Hand-over note, visit to a machine-tool dealer

The dealer wants a three-jaw self-centering lathe chuck, worked by hand with a key. Its customers are jobbing shops that turn short runs and change diameter many times a shift. It expects to take 3,000 a year at a middle price: better than the cheapest import, not a toolroom special.

**Work to hold**
- Bars of 5 to 80 mm, rings gripped inside bores of 55 to 165 mm, discs of 80 to 180 mm.
- 38 mm bar must pass through the chuck.
- Run-out of a gripped bar: 0.05 mm at most.

**Use**
- Setters pull up to 140 N m on their 11 mm square keys. That must give at least 30 kN of total grip, which stays when the key is out.
- No more than 25 key turns from the smallest bar to the largest, and a key point within a fifth of a spindle turn.
- 3,500 rpm on bars up to 25 mm and 2,800 rpm on 80 mm bars, with a third of the grip left.
- Coolant and chips all day. Oil once a shift. The jaws must come out for cleaning with the chuck still on the spindle.

**Fits**
- Spindle nose ISO 702-1 A1-5: 82.563 mm taper at 7°7'30" a side, 133 mm flange, 15.9 mm drive button on a 104.8 mm circle, three 7/16-14 UNC threads on a 61.91 mm circle.
- Customers' soft jaws to ASME B5.8, 8 inch: groove 7.95 to 8.00 mm, cross key 12.65 to 12.67 mm, screws 44.45 mm apart.
- Jaw tips no more than 140 mm from the spindle face. The guard clears a 290 mm circle.
- 22 kg at most, as one person mounts it.
- Space on the face for a dealer's badge of at least 18 mm.

**Maker**
A forging and machining shop with its own heat treatment. It has no gear-generating machine, and its grinders do only plain round and flat faces.

# The design

**Long stroke, and a grip that stays**

The bar range asks each jaw to move 37.5 mm, and the grip must hold with the key out. A wedge is sure to hold by itself only if its slope is below the friction coefficient, say 0.12. It would then need 37.5 / 0.12 = 310 mm of axial travel, and I have 140 mm in all. Three radial screws joined by a gear ring would fit, but the centring would then depend on three threads and three thrust bearings. A flat spiral moves all the jaws from one part, so I take a scroll.

The pitch is 9 mm and the key drives the scroll through 12:60 bevel teeth. Each key turn moves the jaws 1.8 mm, so the full range takes 21 turns. A 6 mm pitch would take 31 turns and miss the target. A 12 mm pitch would leave only 2.3 turns in the 28 mm of radius that the spiral has, so most of the travel would run on two teeth. At 9 mm the spiral has just over three turns. Every jaw bears on three teeth up to a 79 mm bar, and on at least two up to 90 mm, where I end the working stroke. The lead angle is steepest where the inner flank starts, atan(9 / (2π × 42.5)) = 1.9°, against a friction angle near 7°, so the grip stays.

Three pinions put a key socket every 120°, so the nearest is at most 60° away. Two would leave up to 90°, more than a fifth of a turn.

**How big a body**

I rate the key at 160 N m, to leave something above the setters' 140. I estimate 15 to 20 kN at each jaw, depending on grease. At the jaw tip, 47 mm in front of the face, 20 kN acts about 75 mm from the spiral, and the guides must take that moment.

A 200 mm body guides 60 mm of the jaw on an 80 mm bar. A 160 mm body would guide only 40 mm, and the guide force would rise by half. A 230 mm body of the same depth would take the chuck past 23 kg. So the body is 200 mm across and 80 mm deep, with a 42 mm bore.

Each slot has a 10 mm thick rib on both walls, and the jaw's grooves run on them with 0.03 mm of play. On a 90 mm bar, 55 mm of jaw is guided. The guide forces act about two thirds of that apart, so each is about 20 × 75 / 37 = 41 kN. It pulls on the jaw's 6 mm rear flanges, so their roots get a 1.2 mm radius.

**Where to split it**

The scroll is 152 mm across and must go in from behind. One choice is a solid body with a flat cover behind the pinions. The pinion seats reach 74 mm deep, and the 14.3 mm taper behind them makes at least 88 mm. That adds 8 mm of overhang and about 2 kg, and the pinions still need locking from outside.

I split the body on the pinion axes instead, 56 mm behind the face. The rear half has a 154 mm spigot that enters the scroll pocket and carries the pinions' inner bearings. Six M10 x 25 screws and a 6 mm dowel join the halves.

The pinion's gear end is 35.2 mm across and must enter endwise through the rim, so its seat is 36 mm. A sleeve fills the seat around the 28 mm journal. A half ring passes through the sleeve into a groove in the pinion, and drops into a slot of the front body as the halves close. It carries the outward thrust, 12.2 × tan 30° × sin 11.3° = 1.4 kN, without a screw.

**Forces in the drive**

At mid-face the pinion's pitch radius is 13.1 mm, so 160 N m gives 12.2 kN on the teeth. One driven pinion pushes the scroll sideways against its hub with that force: 12,200 / (82 × 17.5) = 8.5 MPa. The hub stays at 30 HRC, fine-turned, because no wheel of ours reaches into the pocket, so its wear must be measured in the clamping test. The hub is 82 mm across and leaves 4 mm of wall outside the spindle screw holes.

The pilot takes 8.2 kN on 12 × 12.3 mm, or 56 MPa. The pinion's 20 mm neck sees 16 × 160,000 / (π × 20³) = 102 MPa in shear.

**Jaws in two pieces**

The customers' soft jaws fix the joint. The master jaw has a 7.94 mm tongue, a 12.70 mm keyway and M10 threads 44.45 mm apart. My hard top jaw is stepped. Its nose holds bars, its risers hold rings from inside, and turned end for end it holds discs. The three master jaws differ only in their teeth, which step out by a third of a pitch, and in the one, two or three dots that match those in the slots.

**Making 3,000 a year**

The bodies are 42CrMo4 forgings at 30 HRC. The guide ribs and the taper are induction-hardened and ground. Sleeve seats, pilot bores and dowel hole are bored with the halves bolted together, so each pair stays together for life.

Scroll and jaws are forged in 16MnCr5, milled and case-hardened. With no scroll grinder, the flanks of the spiral and the jaw teeth are spark-eroded after hardening. Pinions are turned from bar and their teeth profile-milled, which is slower than generating them. Sleeves are turned from tube, half rings are blanked from C45 strip, and the badge is cut from aluminium sheet. Screws, dowel and ball oiler are bought.

**Assembly**

The oiler and badge go into the front body, then master jaws 1, 2 and 3 at equal radii, then the scroll. Each pinion gets its sleeve and half ring and is pushed into the dowelled rear half. The halves close with the teeth in mesh, and the six screws draw the spigot home. The top jaws follow. Last, noses, risers and seats are ground in the preloaded chuck, the noses to a 36 mm bore.

**Against the brief**

- Bars 5 to 80 mm: met, 4 to 90. The nose bevels meet at 3.6 mm.
- Ring bores 55 to 165 mm: met, 49 to 189. Discs 80 to 180 mm: met, 69 to 200.
- 38 mm bar through: met, 42 mm bore.
- Run-out 0.05 mm: to be tested. Hub play can shift it by 0.035 mm with the socket used. A spigot with 0.01 mm of play would add up to 0.02 after the halves have been apart, 0.055 in all. So the spigot is a light press fit, 0.01 mm larger than its seat, which adds nothing and leaves 0.035. It makes the halves harder to part: the body screws are backed off four turns and their heads tapped. The top jaws' keys have 0.04 mm of play, and one jaw refitted that far off adds 2 × 2/3 × 0.04 = 0.053, a miss. So the instructions must have each jaw pushed to the side of its keyway where it was ground.
- 30 kN at 140 N m: to be tested. I estimate 39 kN with poor grease.
- Grip stays with the key out: met by the lead angle.
- 11 mm keys: met, 11.1 mm sockets. 25 key turns: met, 21. Key point within a fifth of a turn: met, a sixth.
- Speed: to be tested with the grip. A 0.86 kg jaw has its centre of mass about 37 mm behind the nose. At 3,500 rpm on a 25 mm bar, and at 2,800 on 80 mm, it loses about 5.7 kN of the required 10, so over a third is left.
- Oil once a shift: met by the face oiler, which feeds spiral, hub and pilots. Jaws out on the spindle: met, they run off the spiral.
- A1-5 nose and B5.8 soft jaws: met, with the taper 82.563 mm at 7°7'30", 12 mm screw holes on 61.91 mm and a 16.5 mm button hole on 104.8 mm; the 7.94 mm tongue enters 7.95, and a 12.67 mm key enters 12.70. An A2-5 nose lacks the inner bolt circle, so the chuck does not fit it.
- 140 mm to the tips: met, 127. Guard circle 290 mm: met, 255 with the top jaws reversed at full stroke.
- 22 kg: met, 18.4. Badge 18 mm: met, 20.5.
- Middle price: not costed. Spark erosion and pinion milling must be priced before release.

The weak spots are mine to own. At 160 N m I estimate 2,370 MPa on the bevel flanks, against a static limit of about 2,400. Jaw-tooth roots on two teeth come to about 1,860 MPa, against 2,300. So 160 N m is a limit, not a torque for every clamping of the largest bars. At 140 N m the flanks still see 2,370 × √(140 / 160) = 2,220 MPa. Both limits are static, and setters clamp many times a shift, so the fatigue of flanks and roots has to be worked out first. A broken tooth lets the bar go, so the jaw teeth are as thick as the pitch allows. At 4.2 mm, beside a 4.5 mm spiral, they would see 2,000 MPa. The spiral is as tall as the teeth and takes the same force, so both are 4.35 mm: 2,000 × (4.2 / 4.35)² = 1,860 MPa. Thicker teeth would only make the spiral the weaker of the two. There is no outward stop: the first jaw comes free at 116 mm, so nobody may clamp with the noses open wider than 90. A jaw left on one tooth, from about 97 mm, would see 2 × 1,860 = 3,720 MPa and could throw the bar. So each master jaw has a line on both sides that starts to leave the rim at 91 mm and is clear of it at 93. A warning never to clamp once it shows must be etched on the rim beside each slot, which isn't in the model yet, and must open the instructions. A stop on one jaw would break its teeth: the whole key torque would bear on two of them, 3 × 1,860 = 5,580 MPa. The reversed tails stand 2 mm behind the master noses, so they grip only work that ends short of the master jaws. There are no soft seals, so the guides need weekly cleaning. Whether that is enough with coolant and chips all day must be tried in a shop.

The chuck must not be released before its jaw teeth, spiral and bevel teeth have stood repeated clamping at 140 N m on a 90 mm bar, which is still to be tested.

design.py (build123d, millimetres) builds the pieces and their assembly, and ends with product, the parts list, where each made piece names the folder of its shop programs. Its other words: bodies: what moves as one, the first standing still; joins: how the copies of a body hold; joints: a tree, each at 0 in the pose drawn; stops: copies that meet at the end of a range; couples: gears, screws, belts and cables; order: each copy with the way it comes from, and how far; show: about six seconds of the product at work; stands: false if it is held, hung or bolted down; mounted: what a wall, door or bench holds; comes_out: pulls right out; part_of: the larger machine; yearly: how many are made in a year; spec: the ratings, loads, sizes and flows of such a product.

FILE: design.py
"""Three-jaw self-centering scroll chuck: 200 mm split steel body, two-piece jaws, A1-5 mount."""
from math import acos, atan, cos, degrees, pi, radians, sin, tan

from build123d import *


# The chuck's face is z = 0. Depths run back from it, heights forward; _R is a radius from the axis.
GUIDE_PLAY = 0.03  # ground jaws on ground ribs
HUB_PLAY, SPIGOT_NIP = 0.02, 0.01  # the centring fits: scroll bore and spigot are ground to suit their front body
END_PLAY = 0.04  # at each face of the scroll
JOURNAL_PLAY, PILOT_PLAY = 0.08, 0.06  # the sleeve's nip takes 0.02 of the journal's
SLEEVE_NIP, OILER_NIP = 0.025, 0.05
EDGE = 0.5  # edge break
ROOT_FILLET = 0.8  # spiral, jaw teeth and the scroll's gear teeth

# Guide ribs and taper are induction-hardened and ground
# The sunken hub, which no wheel reaches, is fine-turned in one chucking with floor, seam and spigot seat
BODY_R, BODY_DEPTH, BORE_R = 100, 80, 21
RIM_BEVEL, RIM_BEVEL_DEPTH = 1, 4
SEAM = 56  # the halves meet on the pinions' axes
HUB_R, HUB_END = 41, 48
POCKET_R, POCKET_FLOOR = 77, 26.3
BODY_SCREW_R, BODY_SCREWS, BODY_SCREW_SEAT, BODY_SCREW_L = 88.5, 6, 69, 25
DOWEL_ANGLE, DOWEL_D, DOWEL_L, DOWEL_END, DOWEL_FLOOR = 30, 6, 24, 49, 48
BADGE_R, BADGE_ANGLE, BADGE_D, BADGE_T, RECESS_D, RECESS_DEPTH = 83, 90, 20.5, 0.76, 21, 1
OILER_R, OILER_ANGLE, OILER_D = 41.5, -45, 8
OILER_L, OILER_SEAT, OILWAY_D, OILWAY_DEPTH = 9, 10, 4, 28
OIL_GROOVE_D, OIL_GROOVE_R, OIL_HOLE_D, OIL_HOLE_R = 10, 45, 3, 50  # along the hub, and into the pilot bores

# Spindle mount, ISO 702-1 A1-5; its three 7/16-14 UNC screws are loose accessories like the key
MOUNT_R, MOUNT_ANGLE, MOUNT_D, MOUNT_CBORE_D, MOUNT_CBORE_DEPTH = 61.91 / 2, 96, 12, 17.5, 12
TAPER_R, TAPER_ANGLE, TAPER_DEPTH = 82.563 / 2, 7.125, 14.3
TAPER_END_R = TAPER_R - TAPER_DEPTH * tan(radians(TAPER_ANGLE))
BUTTON_R, BUTTON_ANGLE, BUTTON_D, BUTTON_DEPTH = 104.8 / 2, MOUNT_ANGLE + 180, 16.5, 8.5

# Cap screws, ISO 4762 M10, class 12.9, locked by their preload
SCREW_D, SCREW_PITCH, HEAD_D, HEAD_H, HEX_AF = 10, 1.5, 16, 10, 8
CLEAR_D, CBORE_D = 11, 17
CORE_D, THREAD_DEPTH, CORE_DEPTH = SCREW_D - SCREW_PITCH, 14.5, 19

# Jaw guides
JAW_ANGLES = (30, 150, 270)
SLOT_W, SLOT_DEPTH = 27.6, 29.5
RIB_GAP, RIB_FRONT, RIB_BACK = 16.5, 10, 20
MARK_D, MARK_PITCH, MARK_R, MARK_X = 2.5, 4, 90, 73  # one, two or three dots pair each jaw with its slot

# Jaws: x runs outward from the nose
SMALLEST_BAR, LARGEST_BAR = 4, 90
NOSE_R, OPEN_R = 18.2, LARGEST_BAR / 2  # as set, and at the end of the working stroke
JAW_W, BEVEL_ANGLE, NOSE_BEVEL, TAIL_BEVEL = 27, 30, 6, 5.5
SHUT_R = JAW_W / 2 * tan(radians(BEVEL_ANGLE)) - NOSE_BEVEL  # the bevels meet
LINE_X, LINE_W, LINE_L = BODY_R - OPEN_R - 2, 1, 4  # leaves the rim past the largest bar: no clamping once it shows
MASTER_L, MASTER_BACK, JOINT = 78, 26, 5
RELIEF_W, RELIEF_DEPTH = 2.5, 0.8  # run-outs for the grinding wheel
FLANGE_FILLET, FLANGE_UNDERCUT = 1.2, 0.2  # round run-out at the rear flanges, which hold the jaw against tipping
TOP_L, TOP_H = 80, 47
TRUING_R, NOSE_STOCK, BACK_TAPER = 18, 0.3, 0.08  # unloaded, the tips stand in by the taper and grip first
RISER_CENTRE, SEAT_CENTRE, SEAT_W, SEAT_H = -TRUING_R, 100, 12, 1  # each step carries a raised seat
STEPS = ((38.5, 35.5, 64.5), (67.5, 24, 34.5))  # riser's radius, step's height, seat's inner radius
SERRATION_PITCH, SERRATION_DEPTH = 5.5, 1.3
NOSE_SERRATIONS = [14.5 + i * SERRATION_PITCH for i in range(6)]
TAIL_SERRATIONS = NOSE_SERRATIONS[:2]
MASTER_SERRATIONS = [-2.5 - i * SERRATION_PITCH for i in range(4)]
RISER_GROOVES = (1.5, 6.5)  # above the step
NOTCH_L, NOTCH_TOP = 2, 10

# Top jaw joint, ASME B5.8 tongue and groove, 8 in
KEY_X, KEY_W, KEY_H, KEYWAY_W, KEYWAY_DEPTH = 41, 12.66, 3, 12.7, 4.3
TONGUE_W, TONGUE_H, GROOVE_W, GROOVE_DEPTH = 7.94, 3, 7.98, 4
JAW_SCREW_SPACING = 44.45
JAW_SCREW_X = (KEY_X - JAW_SCREW_SPACING / 2, KEY_X + JAW_SCREW_SPACING / 2)
JAW_SCREW_SEATS, JAW_SCREW_L = (24, 14), (30, 20)

# Spiral and jaw teeth; their flanks are finished after hardening, by spark erosion for want of a scroll grinder
SCROLL_R, SCROLL_FRONT, SCROLL_BACK = 76, POCKET_FLOOR + END_PLAY, HUB_END - END_PLAY
PITCH, SPIRAL_W, SPIRAL_START_R, SPIRAL_SWEEP, SPIRAL_ARC = 9, 4.35, 44.75, 1125, 45
FIRST_TOOTH, JAW_TEETH, TOOTH_W, TOOTH_H = 4.5, 7, 4.35, 3.2  # as thick as the spiral, for equal strength
TOOTH_HOLLOW_R, TOOTH_ROUND_R = SCROLL_R, HUB_R  # a crescent clears the widest and the tightest turn
TOOTH_OFFSET = PITCH / (2 * pi)  # the spiral's centre of curvature lies beside the axis
SPIRAL_START = JAW_ANGLES[0] + 360 * ((SPIRAL_START_R - NOSE_R - FIRST_TOOTH) / PITCH - 0.5)

# Straight bevel gears with stub teeth; the module holds at the scroll's pitch circle
MODULE, PINION_TEETH, SCROLL_TEETH = 2.5, 12, 60
PRESSURE_ANGLE = 30  # no undercut, and flatter flanks at the pinion's root
ADDENDUM, DEDENDUM, INVOLUTE_DEPTH, BACKLASH = 2.35, 2.7, 1.85, 0.45
TOE_R, THRUST_R, RUNOUT_FLOOR = 55, 48, 42.5
PINION_PITCH_R, SCROLL_PITCH_R = MODULE * PINION_TEETH / 2, MODULE * SCROLL_TEETH / 2
PINION_TIP_SLOPE = (PINION_PITCH_R + ADDENDUM) / SCROLL_PITCH_R
SCROLL_TIP_SLOPE = (PINION_PITCH_R - ADDENDUM) / SCROLL_PITCH_R
VEE_DEPTH = (pi * MODULE / 2 + BACKLASH) / 2 / tan(radians(PRESSURE_ANGLE))
VEE_TILT = degrees(atan((PINION_PITCH_R + VEE_DEPTH) / SCROLL_PITCH_R))  # where the scroll's flanks would meet

# Pinions: their z is the distance from the chuck's axis
PINION_ANGLES = (90, 210, 330)
PINION_END, JOURNAL_D, SLEEVE_D = 98, 28, 36
MOUTH_ANGLE, MOUTH_H = 30, 3  # the seats are countersunk in the rim
SOCKET_AF, SOCKET_MOUTH_D = 11.1, 16.5  # takes an 11 mm square key
SOCKET_DEPTH, SOCKET_DRILL_D, SOCKET_DRILL_DEPTH = 13, 11.5, 15
PILOT_D, PILOT_START, PILOT_FLOOR, SEAT_FLOOR = 12, 42, 40.5, TOE_R - 0.2  # pushed home, the ring finds its slot
RING_AT, RING_D, RING_T, RING_SLOT_W, RING_PLAY, RING_LEAD_D = 88, 42, 3.04, 3.3, 0.3, 5.5
JOURNAL_START, NECK_D, RING_GROOVE_D = SCROLL_R + RING_SLOT_W, 20, 23

FROM_BASE = (Align.CENTER, Align.CENTER, Align.MIN)
FROM_TOP = (Align.CENTER, Align.CENTER, Align.MAX)


def polar(radius, angle):
    return radius * cos(radians(angle)), radius * sin(radians(angle))


def spiral(turned, offset=0):
    """The point so many degrees along the spiral, offset outward from its middle."""
    return polar(SPIRAL_START_R + PITCH * turned / 360 + offset, SPIRAL_START + turned)


def tooth_places(number):
    """Each jaw's teeth lie a third of a pitch further out than those of the jaw before."""
    return [FIRST_TOOTH + PITCH * (i + (number - 1) / 3) for i in range(JAW_TEETH)]


def marks(number):
    """Where the dots of a jaw's number lie along their row."""
    return [MARK_PITCH * (i - (number - 1) / 2) for i in range(number)]


def jaw_outline(length, tail_bevel=0):
    side, slope = JAW_W / 2, tan(radians(BEVEL_ANGLE))
    half = [(-NOSE_STOCK, side - (NOSE_BEVEL + NOSE_STOCK) / slope), (NOSE_BEVEL, side), (length - tail_bevel, side)]
    if tail_bevel:
        half.append((length, side - tail_bevel / slope))
    return [(x, -y) for x, y in half] + half[::-1]


def section(points):
    """A closed profile in the XZ plane."""
    with BuildSketch(Plane.XZ) as profile:
        Polygon(*points, align=None)
    return profile.sketch


def tapped_hole():
    with BuildPart() as hole:
        Cylinder(SCREW_D / 2, THREAD_DEPTH, align=FROM_TOP)
        Cylinder(CORE_D / 2, CORE_DEPTH, align=FROM_TOP)
    return hole.part


def serrations(x, heights):
    """Vee grooves across a jaw's end."""
    with BuildPart() as grooves:
        with BuildSketch(Plane.XZ), Locations([(x + EDGE if x else -EDGE, z) for z in heights]):
            RegularPolygon(SERRATION_DEPTH + EDGE, 4)
        extrude(amount=JAW_W / 2, both=True)
    return grooves.part


def nose_bore():
    """The bore that is ground through the noses of all six jaws."""
    with BuildPart() as bore, Locations((RISER_CENTRE, 0, TOP_H)):
        Cone(TRUING_R + BACK_TAPER, TRUING_R, TOP_H + MASTER_BACK, align=FROM_TOP)
    return bore.part


def pinion_place(angle):
    """z runs out along the pinion, and -x points to the scroll."""
    return Rot(Z=angle) * Pos(Z=-SEAM) * Rot(Y=90)


def joint_bores():
    with BuildPart() as bores:
        with Locations([pinion_place(angle) * Pos(Z=PINION_END) for angle in PINION_ANGLES]):
            Cylinder(PILOT_D / 2, PINION_END - PILOT_FLOOR, align=FROM_TOP)
            Cylinder(SLEEVE_D / 2, PINION_END - SEAT_FLOOR, align=FROM_TOP)
            Cone(SLEEVE_D / 2, SLEEVE_D / 2 + MOUTH_H * tan(radians(MOUTH_ANGLE)), MOUTH_H, align=FROM_BASE)
        with Locations((*polar(BODY_SCREW_R, DOWEL_ANGLE), -DOWEL_FLOOR)):
            Cylinder(DOWEL_D / 2, BODY_DEPTH - DOWEL_FLOOR, align=FROM_TOP)
    return bores.part


def make_front_body():
    with BuildPart() as body:
        revolve(section([
            (BORE_R + EDGE, 0), (BODY_R - RIM_BEVEL, 0), (BODY_R, -RIM_BEVEL_DEPTH),
            (BODY_R, EDGE - SEAM), (BODY_R - EDGE, -SEAM), (POCKET_R + EDGE, -SEAM), (POCKET_R, EDGE - SEAM),
            (POCKET_R, -POCKET_FLOOR), (HUB_R - HUB_PLAY / 2, -POCKET_FLOOR),
            (HUB_R - HUB_PLAY / 2, EDGE - HUB_END), (HUB_R - EDGE, -HUB_END),
            (BORE_R + EDGE, -HUB_END), (BORE_R, EDGE - HUB_END), (BORE_R, -EDGE)]), Axis.Z)
        # Numbered jaw slots, with a guide rib on each wall
        for number, angle in enumerate(JAW_ANGLES, 1):
            with BuildSketch(Plane.YZ.rotated((0, 0, angle))):
                Rectangle(SLOT_W, 2 * SLOT_DEPTH)
                with Locations((0, -(RIB_FRONT + RIB_BACK) / 2)):
                    Rectangle(SLOT_W, RIB_BACK - RIB_FRONT, mode=Mode.SUBTRACT)
                Rectangle(RIB_GAP, 2 * SLOT_DEPTH)
                with GridLocations(SLOT_W, 0, 2, 1):
                    RegularPolygon(EDGE, 4)
            extrude(amount=BODY_R, mode=Mode.SUBTRACT)
            with Locations([(*polar(MARK_R + mark, angle), -SLOT_DEPTH) for mark in marks(number)]):
                Cone(0, MARK_D / 2, MARK_D / 2, align=FROM_TOP, mode=Mode.SUBTRACT)
        add(joint_bores(), mode=Mode.SUBTRACT)
        # Half ring slots, with a lead-in at both mouths
        with Locations([pinion_place(angle) * Pos(Z=RING_AT) for angle in PINION_ANGLES]):
            Cylinder(RING_D / 2 + RING_PLAY, RING_SLOT_W, mode=Mode.SUBTRACT)
            with Locations(Plane.YZ), GridLocations(SLEEVE_D, 0, 2, 1):
                Cone(0, RING_LEAD_D / 2, RING_LEAD_D / 2, align=FROM_TOP, mode=Mode.SUBTRACT)
        with PolarLocations(MOUNT_R, 3, MOUNT_ANGLE):
            CounterBoreHole(MOUNT_D / 2, MOUNT_CBORE_D / 2, MOUNT_CBORE_DEPTH)
            for size, depth in ((MOUNT_CBORE_D, 0), (MOUNT_D, MOUNT_CBORE_DEPTH)):
                with Locations((0, 0, -depth)):
                    Cone(size / 2, size / 2 + EDGE, EDGE, align=FROM_TOP, mode=Mode.SUBTRACT)
        with Locations(polar(BADGE_R, BADGE_ANGLE)):
            Hole(RECESS_D / 2, RECESS_DEPTH)
            Cone(RECESS_D / 2, RECESS_D / 2 + EDGE, EDGE, align=FROM_TOP, mode=Mode.SUBTRACT)
        with Locations(polar(OILER_R, OILER_ANGLE)):
            CounterBoreHole(OILWAY_D / 2, OILER_D / 2, OILER_SEAT, OILWAY_DEPTH)
        with Locations((*polar(OIL_GROOVE_R, OILER_ANGLE), -POCKET_FLOOR)):
            Cylinder(OIL_GROOVE_D / 2, HUB_END, align=FROM_TOP, mode=Mode.SUBTRACT)
        with Locations(Pos(Z=-SEAM) * Rot(X=180)), PolarLocations(BODY_SCREW_R, BODY_SCREWS):
            add(tapped_hole(), mode=Mode.SUBTRACT)
    return body.part


def make_rear_body():
    spigot, floor = POCKET_R + SPIGOT_NIP / 2, TAPER_DEPTH - BODY_DEPTH
    with BuildPart() as body:
        revolve(section([
            (BORE_R, -HUB_END), (spigot, -HUB_END), (spigot, -SEAM), (BODY_R, -SEAM), (BODY_R, -BODY_DEPTH),
            (TAPER_R, -BODY_DEPTH), (TAPER_END_R, floor), (BORE_R, floor)]), Axis.Z)
        back, _, seam, front = body.edges().filter_by(GeomType.CIRCLE).group_by(Axis.Z)
        chamfer([*back, *front, seam.sort_by(SortBy.RADIUS)[-1]], EDGE)
        add(joint_bores(), mode=Mode.SUBTRACT)
        with Locations([(*polar(OIL_HOLE_R, angle), -HUB_END) for angle in PINION_ANGLES]):
            Hole(OIL_HOLE_D / 2, SEAM - HUB_END)
        with PolarLocations(MOUNT_R, 3, MOUNT_ANGLE):
            Hole(MOUNT_D / 2)
        with Locations(Pos(Z=-BODY_DEPTH) * Rot(X=180)):
            with PolarLocations(BODY_SCREW_R, BODY_SCREWS):
                CounterBoreHole(CLEAR_D / 2, CBORE_D / 2, BODY_DEPTH - BODY_SCREW_SEAT)
            with Locations(polar(BUTTON_R, -BUTTON_ANGLE)):
                Hole(BUTTON_D / 2, BUTTON_DEPTH)
    return body.part


def scroll_gap():
    """One tooth space of the scroll, along +x; its flat flanks run to the pitch cone's apex."""
    depth = 2 * VEE_DEPTH
    half = depth * tan(radians(PRESSURE_ANGLE)) / cos(radians(VEE_TILT))
    with BuildPart() as gap:
        with BuildSketch(Plane.YZ) as vee:
            Polygon((0, 0), (-half, -depth), (half, -depth), align=None)
            fillet(vee.vertices().sort_by(Axis.Y)[-1], ROOT_FILLET)
        extrude(amount=BODY_R)
        split(bisect_by=Plane.YZ.offset(TOE_R - 2))
    return Pos(Z=-SEAM) * Rot(Y=-VEE_TILT) * gap.part


def make_scroll():
    side = SPIRAL_W / 2
    with BuildPart() as scroll:
        revolve(section([
            (HUB_R + EDGE, -SLOT_DEPTH), (SCROLL_R, -SLOT_DEPTH), (SCROLL_R, SCROLL_R * SCROLL_TIP_SLOPE - SEAM),
            (TOE_R, TOE_R * SCROLL_TIP_SLOPE - SEAM), (TOE_R, -RUNOUT_FLOOR), (THRUST_R, -RUNOUT_FLOOR),
            (THRUST_R, -SCROLL_BACK), (HUB_R + EDGE, -SCROLL_BACK), (HUB_R, EDGE - SCROLL_BACK),
            (HUB_R, -EDGE - SLOT_DEPTH)]), Axis.Z)
        with PolarLocations(0, SCROLL_TEETH, PINION_ANGLES[0]):
            add(scroll_gap(), mode=Mode.SUBTRACT)
        # Archimedean spiral with round lead-in ends; its crest is chamfered to clear the roots of the jaws' teeth
        with BuildSketch(Plane.XY.offset(-SLOT_DEPTH)):
            with BuildLine():
                for offset in (-side, side):
                    for a in range(0, SPIRAL_SWEEP, SPIRAL_ARC):
                        ThreePointArc([spiral(a + part * SPIRAL_ARC, offset) for part in (0, 0.5, 1)])
                SagittaArc(spiral(0, side), spiral(0, -side), side)
                SagittaArc(spiral(SPIRAL_SWEEP, -side), spiral(SPIRAL_SWEEP, side), side)
            make_face()
        extrude(amount=SLOT_DEPTH - SCROLL_FRONT, dir=(0, 0, 1))
        root, *_, crest = scroll.edges(Select.LAST).group_by(Axis.Z)
        fillet(root, ROOT_FILLET)
        chamfer(crest, EDGE)
    return scroll.part


def pinion_space(z):
    """The involute outline of the tooth space on the pinion's +x side, z from the pitch cone's apex."""
    size, pressure = z / SCROLL_PITCH_R, radians(PRESSURE_ANGLE)
    base = PINION_PITCH_R * cos(pressure)
    half = pi / 2 / PINION_TEETH - (tan(pressure) - pressure)
    first, last = (acos(base / (PINION_PITCH_R + rise)) for rise in (-INVOLUTE_DEPTH, DEDENDUM))
    rolls = [first + (last - first) * i / 8 for i in range(9)]
    flank = [polar(size * base / cos(roll), degrees(half + tan(roll) - roll)) for roll in rolls]
    other = [(x, -y) for x, y in flank]
    with BuildLine() as space:
        Spline(flank[::-1])
        ThreePointArc(flank[0], (size * (PINION_PITCH_R - DEDENDUM), 0), other[0])
        Spline(other)
    return space.wire()


def pinion_gap():
    with BuildPart() as gap:
        for z in (TOE_R - 1, SCROLL_R + 1):
            space = pinion_space(z)
            with BuildSketch(Plane.XY.offset(z)):
                with BuildLine():
                    add(space)
                    Polyline(space @ 0, (SLEEVE_D / 2, 0), space @ 1)
                make_face()
        loft(ruled=True)
    return gap.part


def make_pinion():
    # The flanks are profile-milled and tumbled smooth, for want of a bevel gear generator
    pilot, journal, neck = (PILOT_D - PILOT_PLAY) / 2, (JOURNAL_D - JOURNAL_PLAY) / 2, NECK_D / 2
    groove_in, groove_out = RING_AT - RING_SLOT_W / 2, RING_AT + RING_SLOT_W / 2
    with BuildPart() as pinion:
        revolve(section([
            (0, PILOT_START), (pilot, PILOT_START), (pilot, TOE_R), (TOE_R * PINION_TIP_SLOPE, TOE_R),
            (SCROLL_R * PINION_TIP_SLOPE, SCROLL_R), (neck, SCROLL_R), (neck, JOURNAL_START), (journal, JOURNAL_START),
            (journal, groove_in), (RING_GROOVE_D / 2, groove_in), (RING_GROOVE_D / 2, groove_out), (journal, groove_out),
            (journal, PINION_END), (0, PINION_END)]), Axis.Z)
        circles = pinion.edges().filter_by(GeomType.CIRCLE).sort_by(Axis.Z)
        chamfer([circles[0], circles[-1]], EDGE)
        with PolarLocations(0, PINION_TEETH, 180 / PINION_TEETH):
            add(pinion_gap(), mode=Mode.SUBTRACT)
        with Locations((0, 0, PINION_END)):
            CounterSinkHole(SOCKET_DRILL_D / 2, SOCKET_MOUTH_D / 2, SOCKET_DRILL_DEPTH, 90)
        with BuildSketch(Plane.XY.offset(PINION_END)):
            RectangleRounded(SOCKET_AF, SOCKET_AF, EDGE)
        extrude(amount=-SOCKET_DEPTH, mode=Mode.SUBTRACT)
    return pinion.part


def make_sleeve():
    # Nipped between the body halves, and keyed by the half ring
    with BuildPart() as sleeve:
        with BuildSketch(Plane.XY.offset(JOURNAL_START)):
            Circle((SLEEVE_D + SLEEVE_NIP) / 2)
            Circle(JOURNAL_D / 2, mode=Mode.SUBTRACT)
        extrude(amount=PINION_END - JOURNAL_START)
        chamfer(sleeve.edges().filter_by(GeomType.CIRCLE), EDGE)
        with Locations((-SLEEVE_D / 2, 0, RING_AT)):  # slit for the half ring
            Box(SLEEVE_D, RING_D, RING_SLOT_W, mode=Mode.SUBTRACT)
    return sleeve.part


def make_half_ring():
    # Locks pinion and sleeve to the front body
    with BuildPart() as ring:
        with BuildSketch() as blank:
            Circle(RING_D / 2)
            Circle(RING_GROOVE_D / 2 + RING_PLAY, mode=Mode.SUBTRACT)
            split(bisect_by=Plane.YZ.offset(-RING_PLAY), keep=Keep.BOTTOM)
            fillet(blank.vertices(), RING_T / 2)
        extrude(amount=RING_T / 2, both=True)
    return ring.part


def make_master_jaw(number):
    waist, groove_w = (RIB_GAP - GUIDE_PLAY) / 2, RIB_BACK - RIB_FRONT + GUIDE_PLAY
    with BuildPart() as jaw:
        with BuildSketch(Plane.XY.offset(-MASTER_BACK)):
            Polygon(*jaw_outline(MASTER_L), align=None)
        extrude(amount=MASTER_BACK + JOINT + TONGUE_H)
        # Guide grooves and tongue, with their reliefs
        with BuildSketch(Plane.YZ):
            with Locations((waist, -(RIB_FRONT + RIB_BACK) / 2)):
                Rectangle(JAW_W, groove_w, align=(Align.MIN, Align.CENTER))
                with Locations((0, (groove_w - RELIEF_W) / 2)):
                    Rectangle(2 * RELIEF_DEPTH, RELIEF_W)
                with Locations((FLANGE_FILLET - RELIEF_DEPTH, FLANGE_FILLET - FLANGE_UNDERCUT - groove_w / 2)):
                    Circle(FLANGE_FILLET)
            with Locations((TONGUE_W / 2, JOINT)):
                Rectangle(JAW_W, TONGUE_H, align=Align.MIN)
                Rectangle(RELIEF_W, RELIEF_DEPTH, align=(Align.MIN, Align.MAX))
            mirror(about=Plane.YZ)
        extrude(amount=MASTER_L, dir=(1, 0, 0), mode=Mode.SUBTRACT)
        with Locations((KEY_X, 0, JOINT)):
            Box(KEYWAY_W, JAW_W, 2 * KEYWAY_DEPTH, mode=Mode.SUBTRACT)
        with Locations((0, 0, JOINT - RELIEF_DEPTH)):
            Box(2 * NOTCH_L, JAW_W, 2 * TONGUE_H, align=FROM_BASE, mode=Mode.SUBTRACT)
        with Locations([(x, 0, JOINT) for x in JAW_SCREW_X]):
            Box(KEYWAY_W, JAW_W, TONGUE_H, align=FROM_BASE, mode=Mode.SUBTRACT)
            add(tapped_hole(), mode=Mode.SUBTRACT)
        add(serrations(0, MASTER_SERRATIONS), mode=Mode.SUBTRACT)
        # Crescent teeth, with round roots and chamfered crests
        for x in tooth_places(number):
            with BuildSketch(Plane.XY.offset(-MASTER_BACK)):
                Polygon(*jaw_outline(MASTER_L), align=None)
                with Locations((x + TOOTH_W / 2 - TOOTH_ROUND_R, TOOTH_OFFSET)):
                    Circle(TOOTH_ROUND_R, mode=Mode.INTERSECT)
                with Locations((x - TOOTH_W / 2 - TOOTH_HOLLOW_R, TOOTH_OFFSET)):
                    Circle(TOOTH_HOLLOW_R, mode=Mode.SUBTRACT)
            extrude(amount=-TOOTH_H)
        crests, roots, *_ = jaw.edges().filter_by(GeomType.CIRCLE).group_by(Axis.Z)
        fillet(roots, ROOT_FILLET)
        chamfer(crests, EDGE)
        with Locations([(MARK_X, mark, -MASTER_BACK) for mark in marks(number)]):
            Cone(MARK_D / 2, 0, MARK_D / 2, align=FROM_BASE, mode=Mode.SUBTRACT)
        # Lines that end the working stroke, below the rim's bevel
        with Locations([(LINE_X, side, -RIM_BEVEL_DEPTH) for side in (-JAW_W / 2, JAW_W / 2)]):
            Box(LINE_W, LINE_W, LINE_L, align=FROM_TOP, mode=Mode.SUBTRACT)
        add(nose_bore(), mode=Mode.SUBTRACT)
    return jaw.part


def make_top_jaw():
    with BuildPart() as jaw:
        with BuildSketch(Plane.XY.offset(JOINT)):
            Polygon(*jaw_outline(TOP_L, TAIL_BEVEL), align=None)
        extrude(amount=TOP_H - JOINT)
        chamfer(jaw.edges().group_by(Axis.Z)[-1], EDGE)
        add(nose_bore(), mode=Mode.SUBTRACT)
        # Steps with curved, grooved risers
        for radius, height, _ in STEPS:
            x, riser = RISER_CENTRE + radius, []
            for z in (height + rise for rise in RISER_GROOVES):
                riser += [(x, z), (x - SERRATION_DEPTH, z), (x, z + SERRATION_DEPTH)]
            step = section([(x, height), *riser, (x, TOP_H), (2 * TOP_L, TOP_H), (2 * TOP_L, height)])
            revolve(step, Axis((RISER_CENTRE, 0, 0), (0, 0, 1)), mode=Mode.SUBTRACT)
        # Seats, curved about the chuck's axis when the jaw is reversed
        for _, height, seat_r in STEPS:
            with BuildSketch(Plane.XY.offset(height)):
                Polygon(*jaw_outline(TOP_L, TAIL_BEVEL), align=None)
                with Locations((SEAT_CENTRE, 0)):
                    Circle(seat_r + SEAT_W, mode=Mode.INTERSECT)
            extrude(amount=SEAT_H)
            with Locations((SEAT_CENTRE, 0, height)):
                Cone(seat_r - SEAT_H, seat_r, SEAT_H, align=FROM_BASE, mode=Mode.SUBTRACT)
        add(serrations(0, NOSE_SERRATIONS), mode=Mode.SUBTRACT)
        add(serrations(TOP_L, TAIL_SERRATIONS), mode=Mode.SUBTRACT)
        # Cross key, groove, and a notch where the groove leaves each end
        with Locations((KEY_X, 0, JOINT)):
            Box(KEY_W, JAW_W, KEY_H, align=FROM_TOP)
            with GridLocations(KEY_W + RELIEF_W, 0, 2, 1):
                Box(RELIEF_W, JAW_W, 2 * RELIEF_DEPTH, mode=Mode.SUBTRACT)
            Box(2 * TOP_L, GROOVE_W, 2 * GROOVE_DEPTH, mode=Mode.SUBTRACT)
        with Locations((0, 0, NOTCH_TOP), (TOP_L, 0, NOTCH_TOP)):
            Box(2 * NOTCH_L, JAW_W, NOTCH_TOP, align=FROM_TOP, mode=Mode.SUBTRACT)
        for x, seat in zip(JAW_SCREW_X, JAW_SCREW_SEATS):
            with Locations((x, 0, TOP_H)):
                CounterBoreHole(CLEAR_D / 2, CBORE_D / 2, TOP_H - seat)
    return jaw.part


def make_badge():
    with BuildPart() as badge:
        Cylinder(BADGE_D / 2, BADGE_T, align=FROM_BASE)
    return badge.part


def make_oiler():
    ball = OILER_D / 5
    with BuildPart() as oiler:
        Cylinder((OILER_D + OILER_NIP) / 2, OILER_L, align=FROM_TOP)
        chamfer(oiler.edges().filter_by(GeomType.CIRCLE), EDGE)
        Cone(ball - EDGE, ball + EDGE / 2, ball, align=FROM_TOP, mode=Mode.SUBTRACT)
        Sphere(ball, align=FROM_TOP)
    return oiler.part


def make_dowel():
    with BuildPart() as dowel:
        Cylinder(DOWEL_D / 2, DOWEL_L, align=FROM_BASE)
        chamfer(dowel.edges().filter_by(GeomType.CIRCLE), EDGE)
    return dowel.part


def make_cap_screw(length):
    with BuildPart() as screw:
        Cylinder(HEAD_D / 2, HEAD_H, align=FROM_BASE)
        Cylinder(SCREW_D / 2, length, align=FROM_TOP)
        circles = screw.edges().filter_by(GeomType.CIRCLE).sort_by(Axis.Z)
        chamfer([circles[0], circles[-1]], SCREW_PITCH / 2)
        with BuildSketch(Plane.XY.offset(HEAD_H)):
            RegularPolygon(HEX_AF / 2, 6, major_radius=False)
        extrude(amount=-HEAD_H / 2, mode=Mode.SUBTRACT)
    return screw.part


CHUCK = Location((0, 0, BODY_R), (90, 0, 0))
JAWS = [CHUCK * Rot(Z=angle) * Pos(X=NOSE_R) for angle in JAW_ANGLES]
PINIONS = [CHUCK * pinion_place(angle) for angle in PINION_ANGLES]

if __name__ == "__main__":
    pinion, sleeve, half_ring, top_jaw = make_pinion(), make_sleeve(), make_half_ring(), make_top_jaw()
    long_screw, short_screw, body_screw = (make_cap_screw(length) for length in (*JAW_SCREW_L, BODY_SCREW_L))
    long_seat, short_seat = (Pos(x, 0, z) for x, z in zip(JAW_SCREW_X, JAW_SCREW_SEATS))
    behind = CHUCK * Pos(Z=-BODY_SCREW_SEAT) * Rot(X=180)
    assembly = Compound(children=[
        CHUCK * make_front_body(),  # Front body-1
        CHUCK * make_rear_body(),  # Rear body-1
        CHUCK * make_scroll(),  # Scroll-1
        *[place * pinion for place in PINIONS],  # Pinion
        *[place * sleeve for place in PINIONS],  # Sleeve
        *[place * Pos(Z=RING_AT) * half_ring for place in PINIONS],  # Half ring
        JAWS[0] * make_master_jaw(1),  # Master jaw 1-1
        JAWS[1] * make_master_jaw(2),  # Master jaw 2-1
        JAWS[2] * make_master_jaw(3),  # Master jaw 3-1
        *[place * top_jaw for place in JAWS],  # Top jaw
        *[place * long_seat * long_screw for place in JAWS],  # Long jaw screw
        *[place * short_seat * short_screw for place in JAWS],  # Short jaw screw
        *[behind * place * body_screw for place in PolarLocations(BODY_SCREW_R, BODY_SCREWS)],  # Body screw
        CHUCK * Pos(*polar(BODY_SCREW_R, DOWEL_ANGLE), -DOWEL_END - DOWEL_L) * make_dowel(),  # Dowel-1
        CHUCK * Pos(*polar(OILER_R, OILER_ANGLE)) * make_oiler(),  # Oiler-1
        CHUCK * Pos(*polar(BADGE_R, BADGE_ANGLE), -RECESS_DEPTH) * make_badge(),  # Badge-1
    ])


def outward(angle):
    x, z = polar(1, angle)
    return [x, 0, z]


FRONT, BACK, THREE = [0, -1, 0], [0, 1, 0], (1, 2, 3)
GEAR_RATIO = PINION_TEETH / SCROLL_TEETH
RUN_OFF_R = SPIRAL_START_R + PITCH * (SPIRAL_SWEEP / 360 - 0.5) - tooth_places(3)[0]  # jaw 3 comes free, then 2 and 1
STROKE = [SHUT_R - NOSE_R, RUN_OFF_R - NOSE_R]
KEY_SHUT, KEY_OPEN, KEY_OFF = (360 * (r - NOSE_R) / PITCH / GEAR_RATIO for r in (SHUT_R, OPEN_R, RUN_OFF_R))
KEY_TORQUE = 160  # N m at most; clockwise shuts the jaws
TOP_RPM = 4000  # on bars to 30; 3200 on the largest, so that the jaws keep a third of their grip

product = {
    "name": f"Three-jaw self-centering lathe chuck, 200 mm, A1-5, for bars of {SMALLEST_BAR} to {LARGEST_BAR} mm",
    "yearly": 3000,
    "pieces": {
        "Front body": {"folder": "front_body", "material": "alloy steel 42CrMo4", "finish": "steel"},
        "Rear body": {"folder": "rear_body", "material": "alloy steel 42CrMo4", "finish": "steel"},
        **{name: {"folder": name.lower().replace(" ", "_"), "material": "case-hardening steel 16MnCr5", "finish": "steel"}
           for name in ("Scroll", "Pinion", "Sleeve", "Master jaw 1", "Master jaw 2", "Master jaw 3", "Top jaw")},
        "Half ring": {"folder": "half_ring", "material": "steel C45", "finish": "steel"},
        "Badge": {"folder": "badge", "material": "aluminium 5052-H32", "finish": "#d2b896 anodised aluminium"},
        "Long jaw screw": {"bought": f"ISO4762 M10x{JAW_SCREW_L[0]}", "finish": "blackened steel"},
        "Short jaw screw": {"bought": f"ISO4762 M10x{JAW_SCREW_L[1]}", "finish": "blackened steel"},
        "Body screw": {"bought": f"ISO4762 M10x{BODY_SCREW_L}", "finish": "blackened steel"},
        "Dowel": {"bought": f"ISO2338 {DOWEL_D}x{DOWEL_L}"},
        "Oiler": {"bought": "press-in ball oiler 8 x 9", "finish": "zinc steel", "material": "steel", "grams": 2},
    },
    "bodies": {
        "body": ["Front body-1", "Rear body-1"],
        "scroll": ["Scroll-1"],
        **{f"pinion {n}": [f"Pinion-{n}"] for n in THREE},
        **{f"jaw {n}": [f"Master jaw {n}-1", f"Top jaw-{n}", f"Long jaw screw-{n}", f"Short jaw screw-{n}"] for n in THREE},
    },
    "joins": [["Dowel-1", "Rear body-1", "press"], ["Rear body-1", "Front body-1", "press"],
              ["Oiler-1", "Front body-1", "press"], ["Badge-1", "Front body-1", "glue"]],
    "joints": [
        # The key drives any of the three pinions, and turns on without end once the jaws are out
        {"name": "pinion 1", "type": "hinge", "on": "body", "moves": "pinion 1", "at": PINIONS[0].position,
         "axis": outward(PINION_ANGLES[0]), "range": [KEY_SHUT, KEY_OFF]},
        *[{"name": f"pinion {n}", "type": "hinge", "on": "body", "moves": f"pinion {n}", "at": PINIONS[n - 1].position,
           "axis": outward(PINION_ANGLES[n - 1])} for n in (2, 3)],
        {"name": "scroll", "type": "hinge", "on": "body", "moves": "scroll", "at": CHUCK.position, "axis": FRONT},
        *[{"name": f"jaw {n}", "type": "slide", "on": "body", "moves": f"jaw {n}", "at": JAWS[n - 1].position,
           "axis": outward(JAW_ANGLES[n - 1]), "range": STROKE, "comes_out": True} for n in THREE],
    ],
    "couples": [
        {"follows": "scroll", "drive": "pinion 1", "ratio": -GEAR_RATIO, "between": ["Scroll-1", "Pinion-1"]},
        *[{"follows": f"pinion {n}", "drive": "scroll", "ratio": -1 / GEAR_RATIO, "between": [f"Pinion-{n}", "Scroll-1"]}
          for n in (2, 3)],
        *[{"follows": f"jaw {n}", "drive": "scroll", "ratio": -PITCH / 360, "between": [f"Master jaw {n}-1", "Scroll-1"]}
          for n in THREE],
    ],
    "stops": [{"joint": "pinion 1", "at": KEY_SHUT, "between": ["Top jaw-1", "Top jaw-2"]}],
    "order": [
        {"put": ["Front body-1"]},
        {"put": ["Oiler-1", "Badge-1"], "from": FRONT, "travel": 20},
        *[{"put": [f"Master jaw {n}-1"], "from": outward(JAW_ANGLES[n - 1]), "travel": 90} for n in THREE],
        {"put": ["Scroll-1"], "from": BACK, "travel": 40},
        *[{"group": f"drive {n}", "steps": [
            {"put": [f"Pinion-{n}"]},
            {"put": [f"Sleeve-{n}"], "from": outward(PINION_ANGLES[n - 1]), "travel": 25},
            {"put": [f"Half ring-{n}"], "from": FRONT, "travel": 25}]} for n in THREE],
        {"group": "rear half", "steps": [
            {"put": ["Rear body-1"]},
            {"put": ["Dowel-1"], "from": FRONT, "travel": 25},
            *[{"put": [f"@drive {n}"], "from": outward(PINION_ANGLES[n - 1]), "travel": 60} for n in THREE]]},
        {"put": ["@rear half"], "from": BACK, "travel": 40},
        {"put": [f"Body screw-{n + 1}" for n in range(BODY_SCREWS)], "from": BACK, "travel": 45},
        {"put": [f"Top jaw-{n}" for n in THREE], "from": FRONT, "travel": 20},
        {"put": [f"{size} jaw screw-{n}" for size in ("Long", "Short") for n in THREE], "from": FRONT, "travel": 60},
    ],
    "show": [{"move": {"pinion 1": KEY_SHUT}, "seconds": 1.5}, {"move": {"pinion 1": KEY_OPEN}, "seconds": 3},
             {"move": {"pinion 1": 0}, "seconds": 2}],
    "stands": False,
    "mounted": ["Rear body-1"],
    "part_of": "lathe",
    "spec": {
        "size": [2 * BODY_R, BODY_DEPTH + TOP_H, 2 * BODY_R],
        "grams": 18400,
        # A1-5 has the taper, face and button of A2-5, but is bolted on the inner circle, which an A2 nose lacks
        "mates": [["Rear body-1", "A1-5 chuck"], ["Front body-1", "PCD 61.91"]],
        # The working stroke, over which two teeth or more of each jaw bear; beyond it the jaws are only wound out
        "work": [{"drive": "pinion 1", "by": "arm", "out": "jaw 1", "travel": (LARGEST_BAR - SMALLEST_BAR) / 2,
                  "newtons": 12000, "rated": 1000 * KEY_TORQUE}],
        "rpm": TOP_RPM,
        "loads": [{"joint": "pinion 1", "newton_metres": KEY_TORQUE}],
    },
}
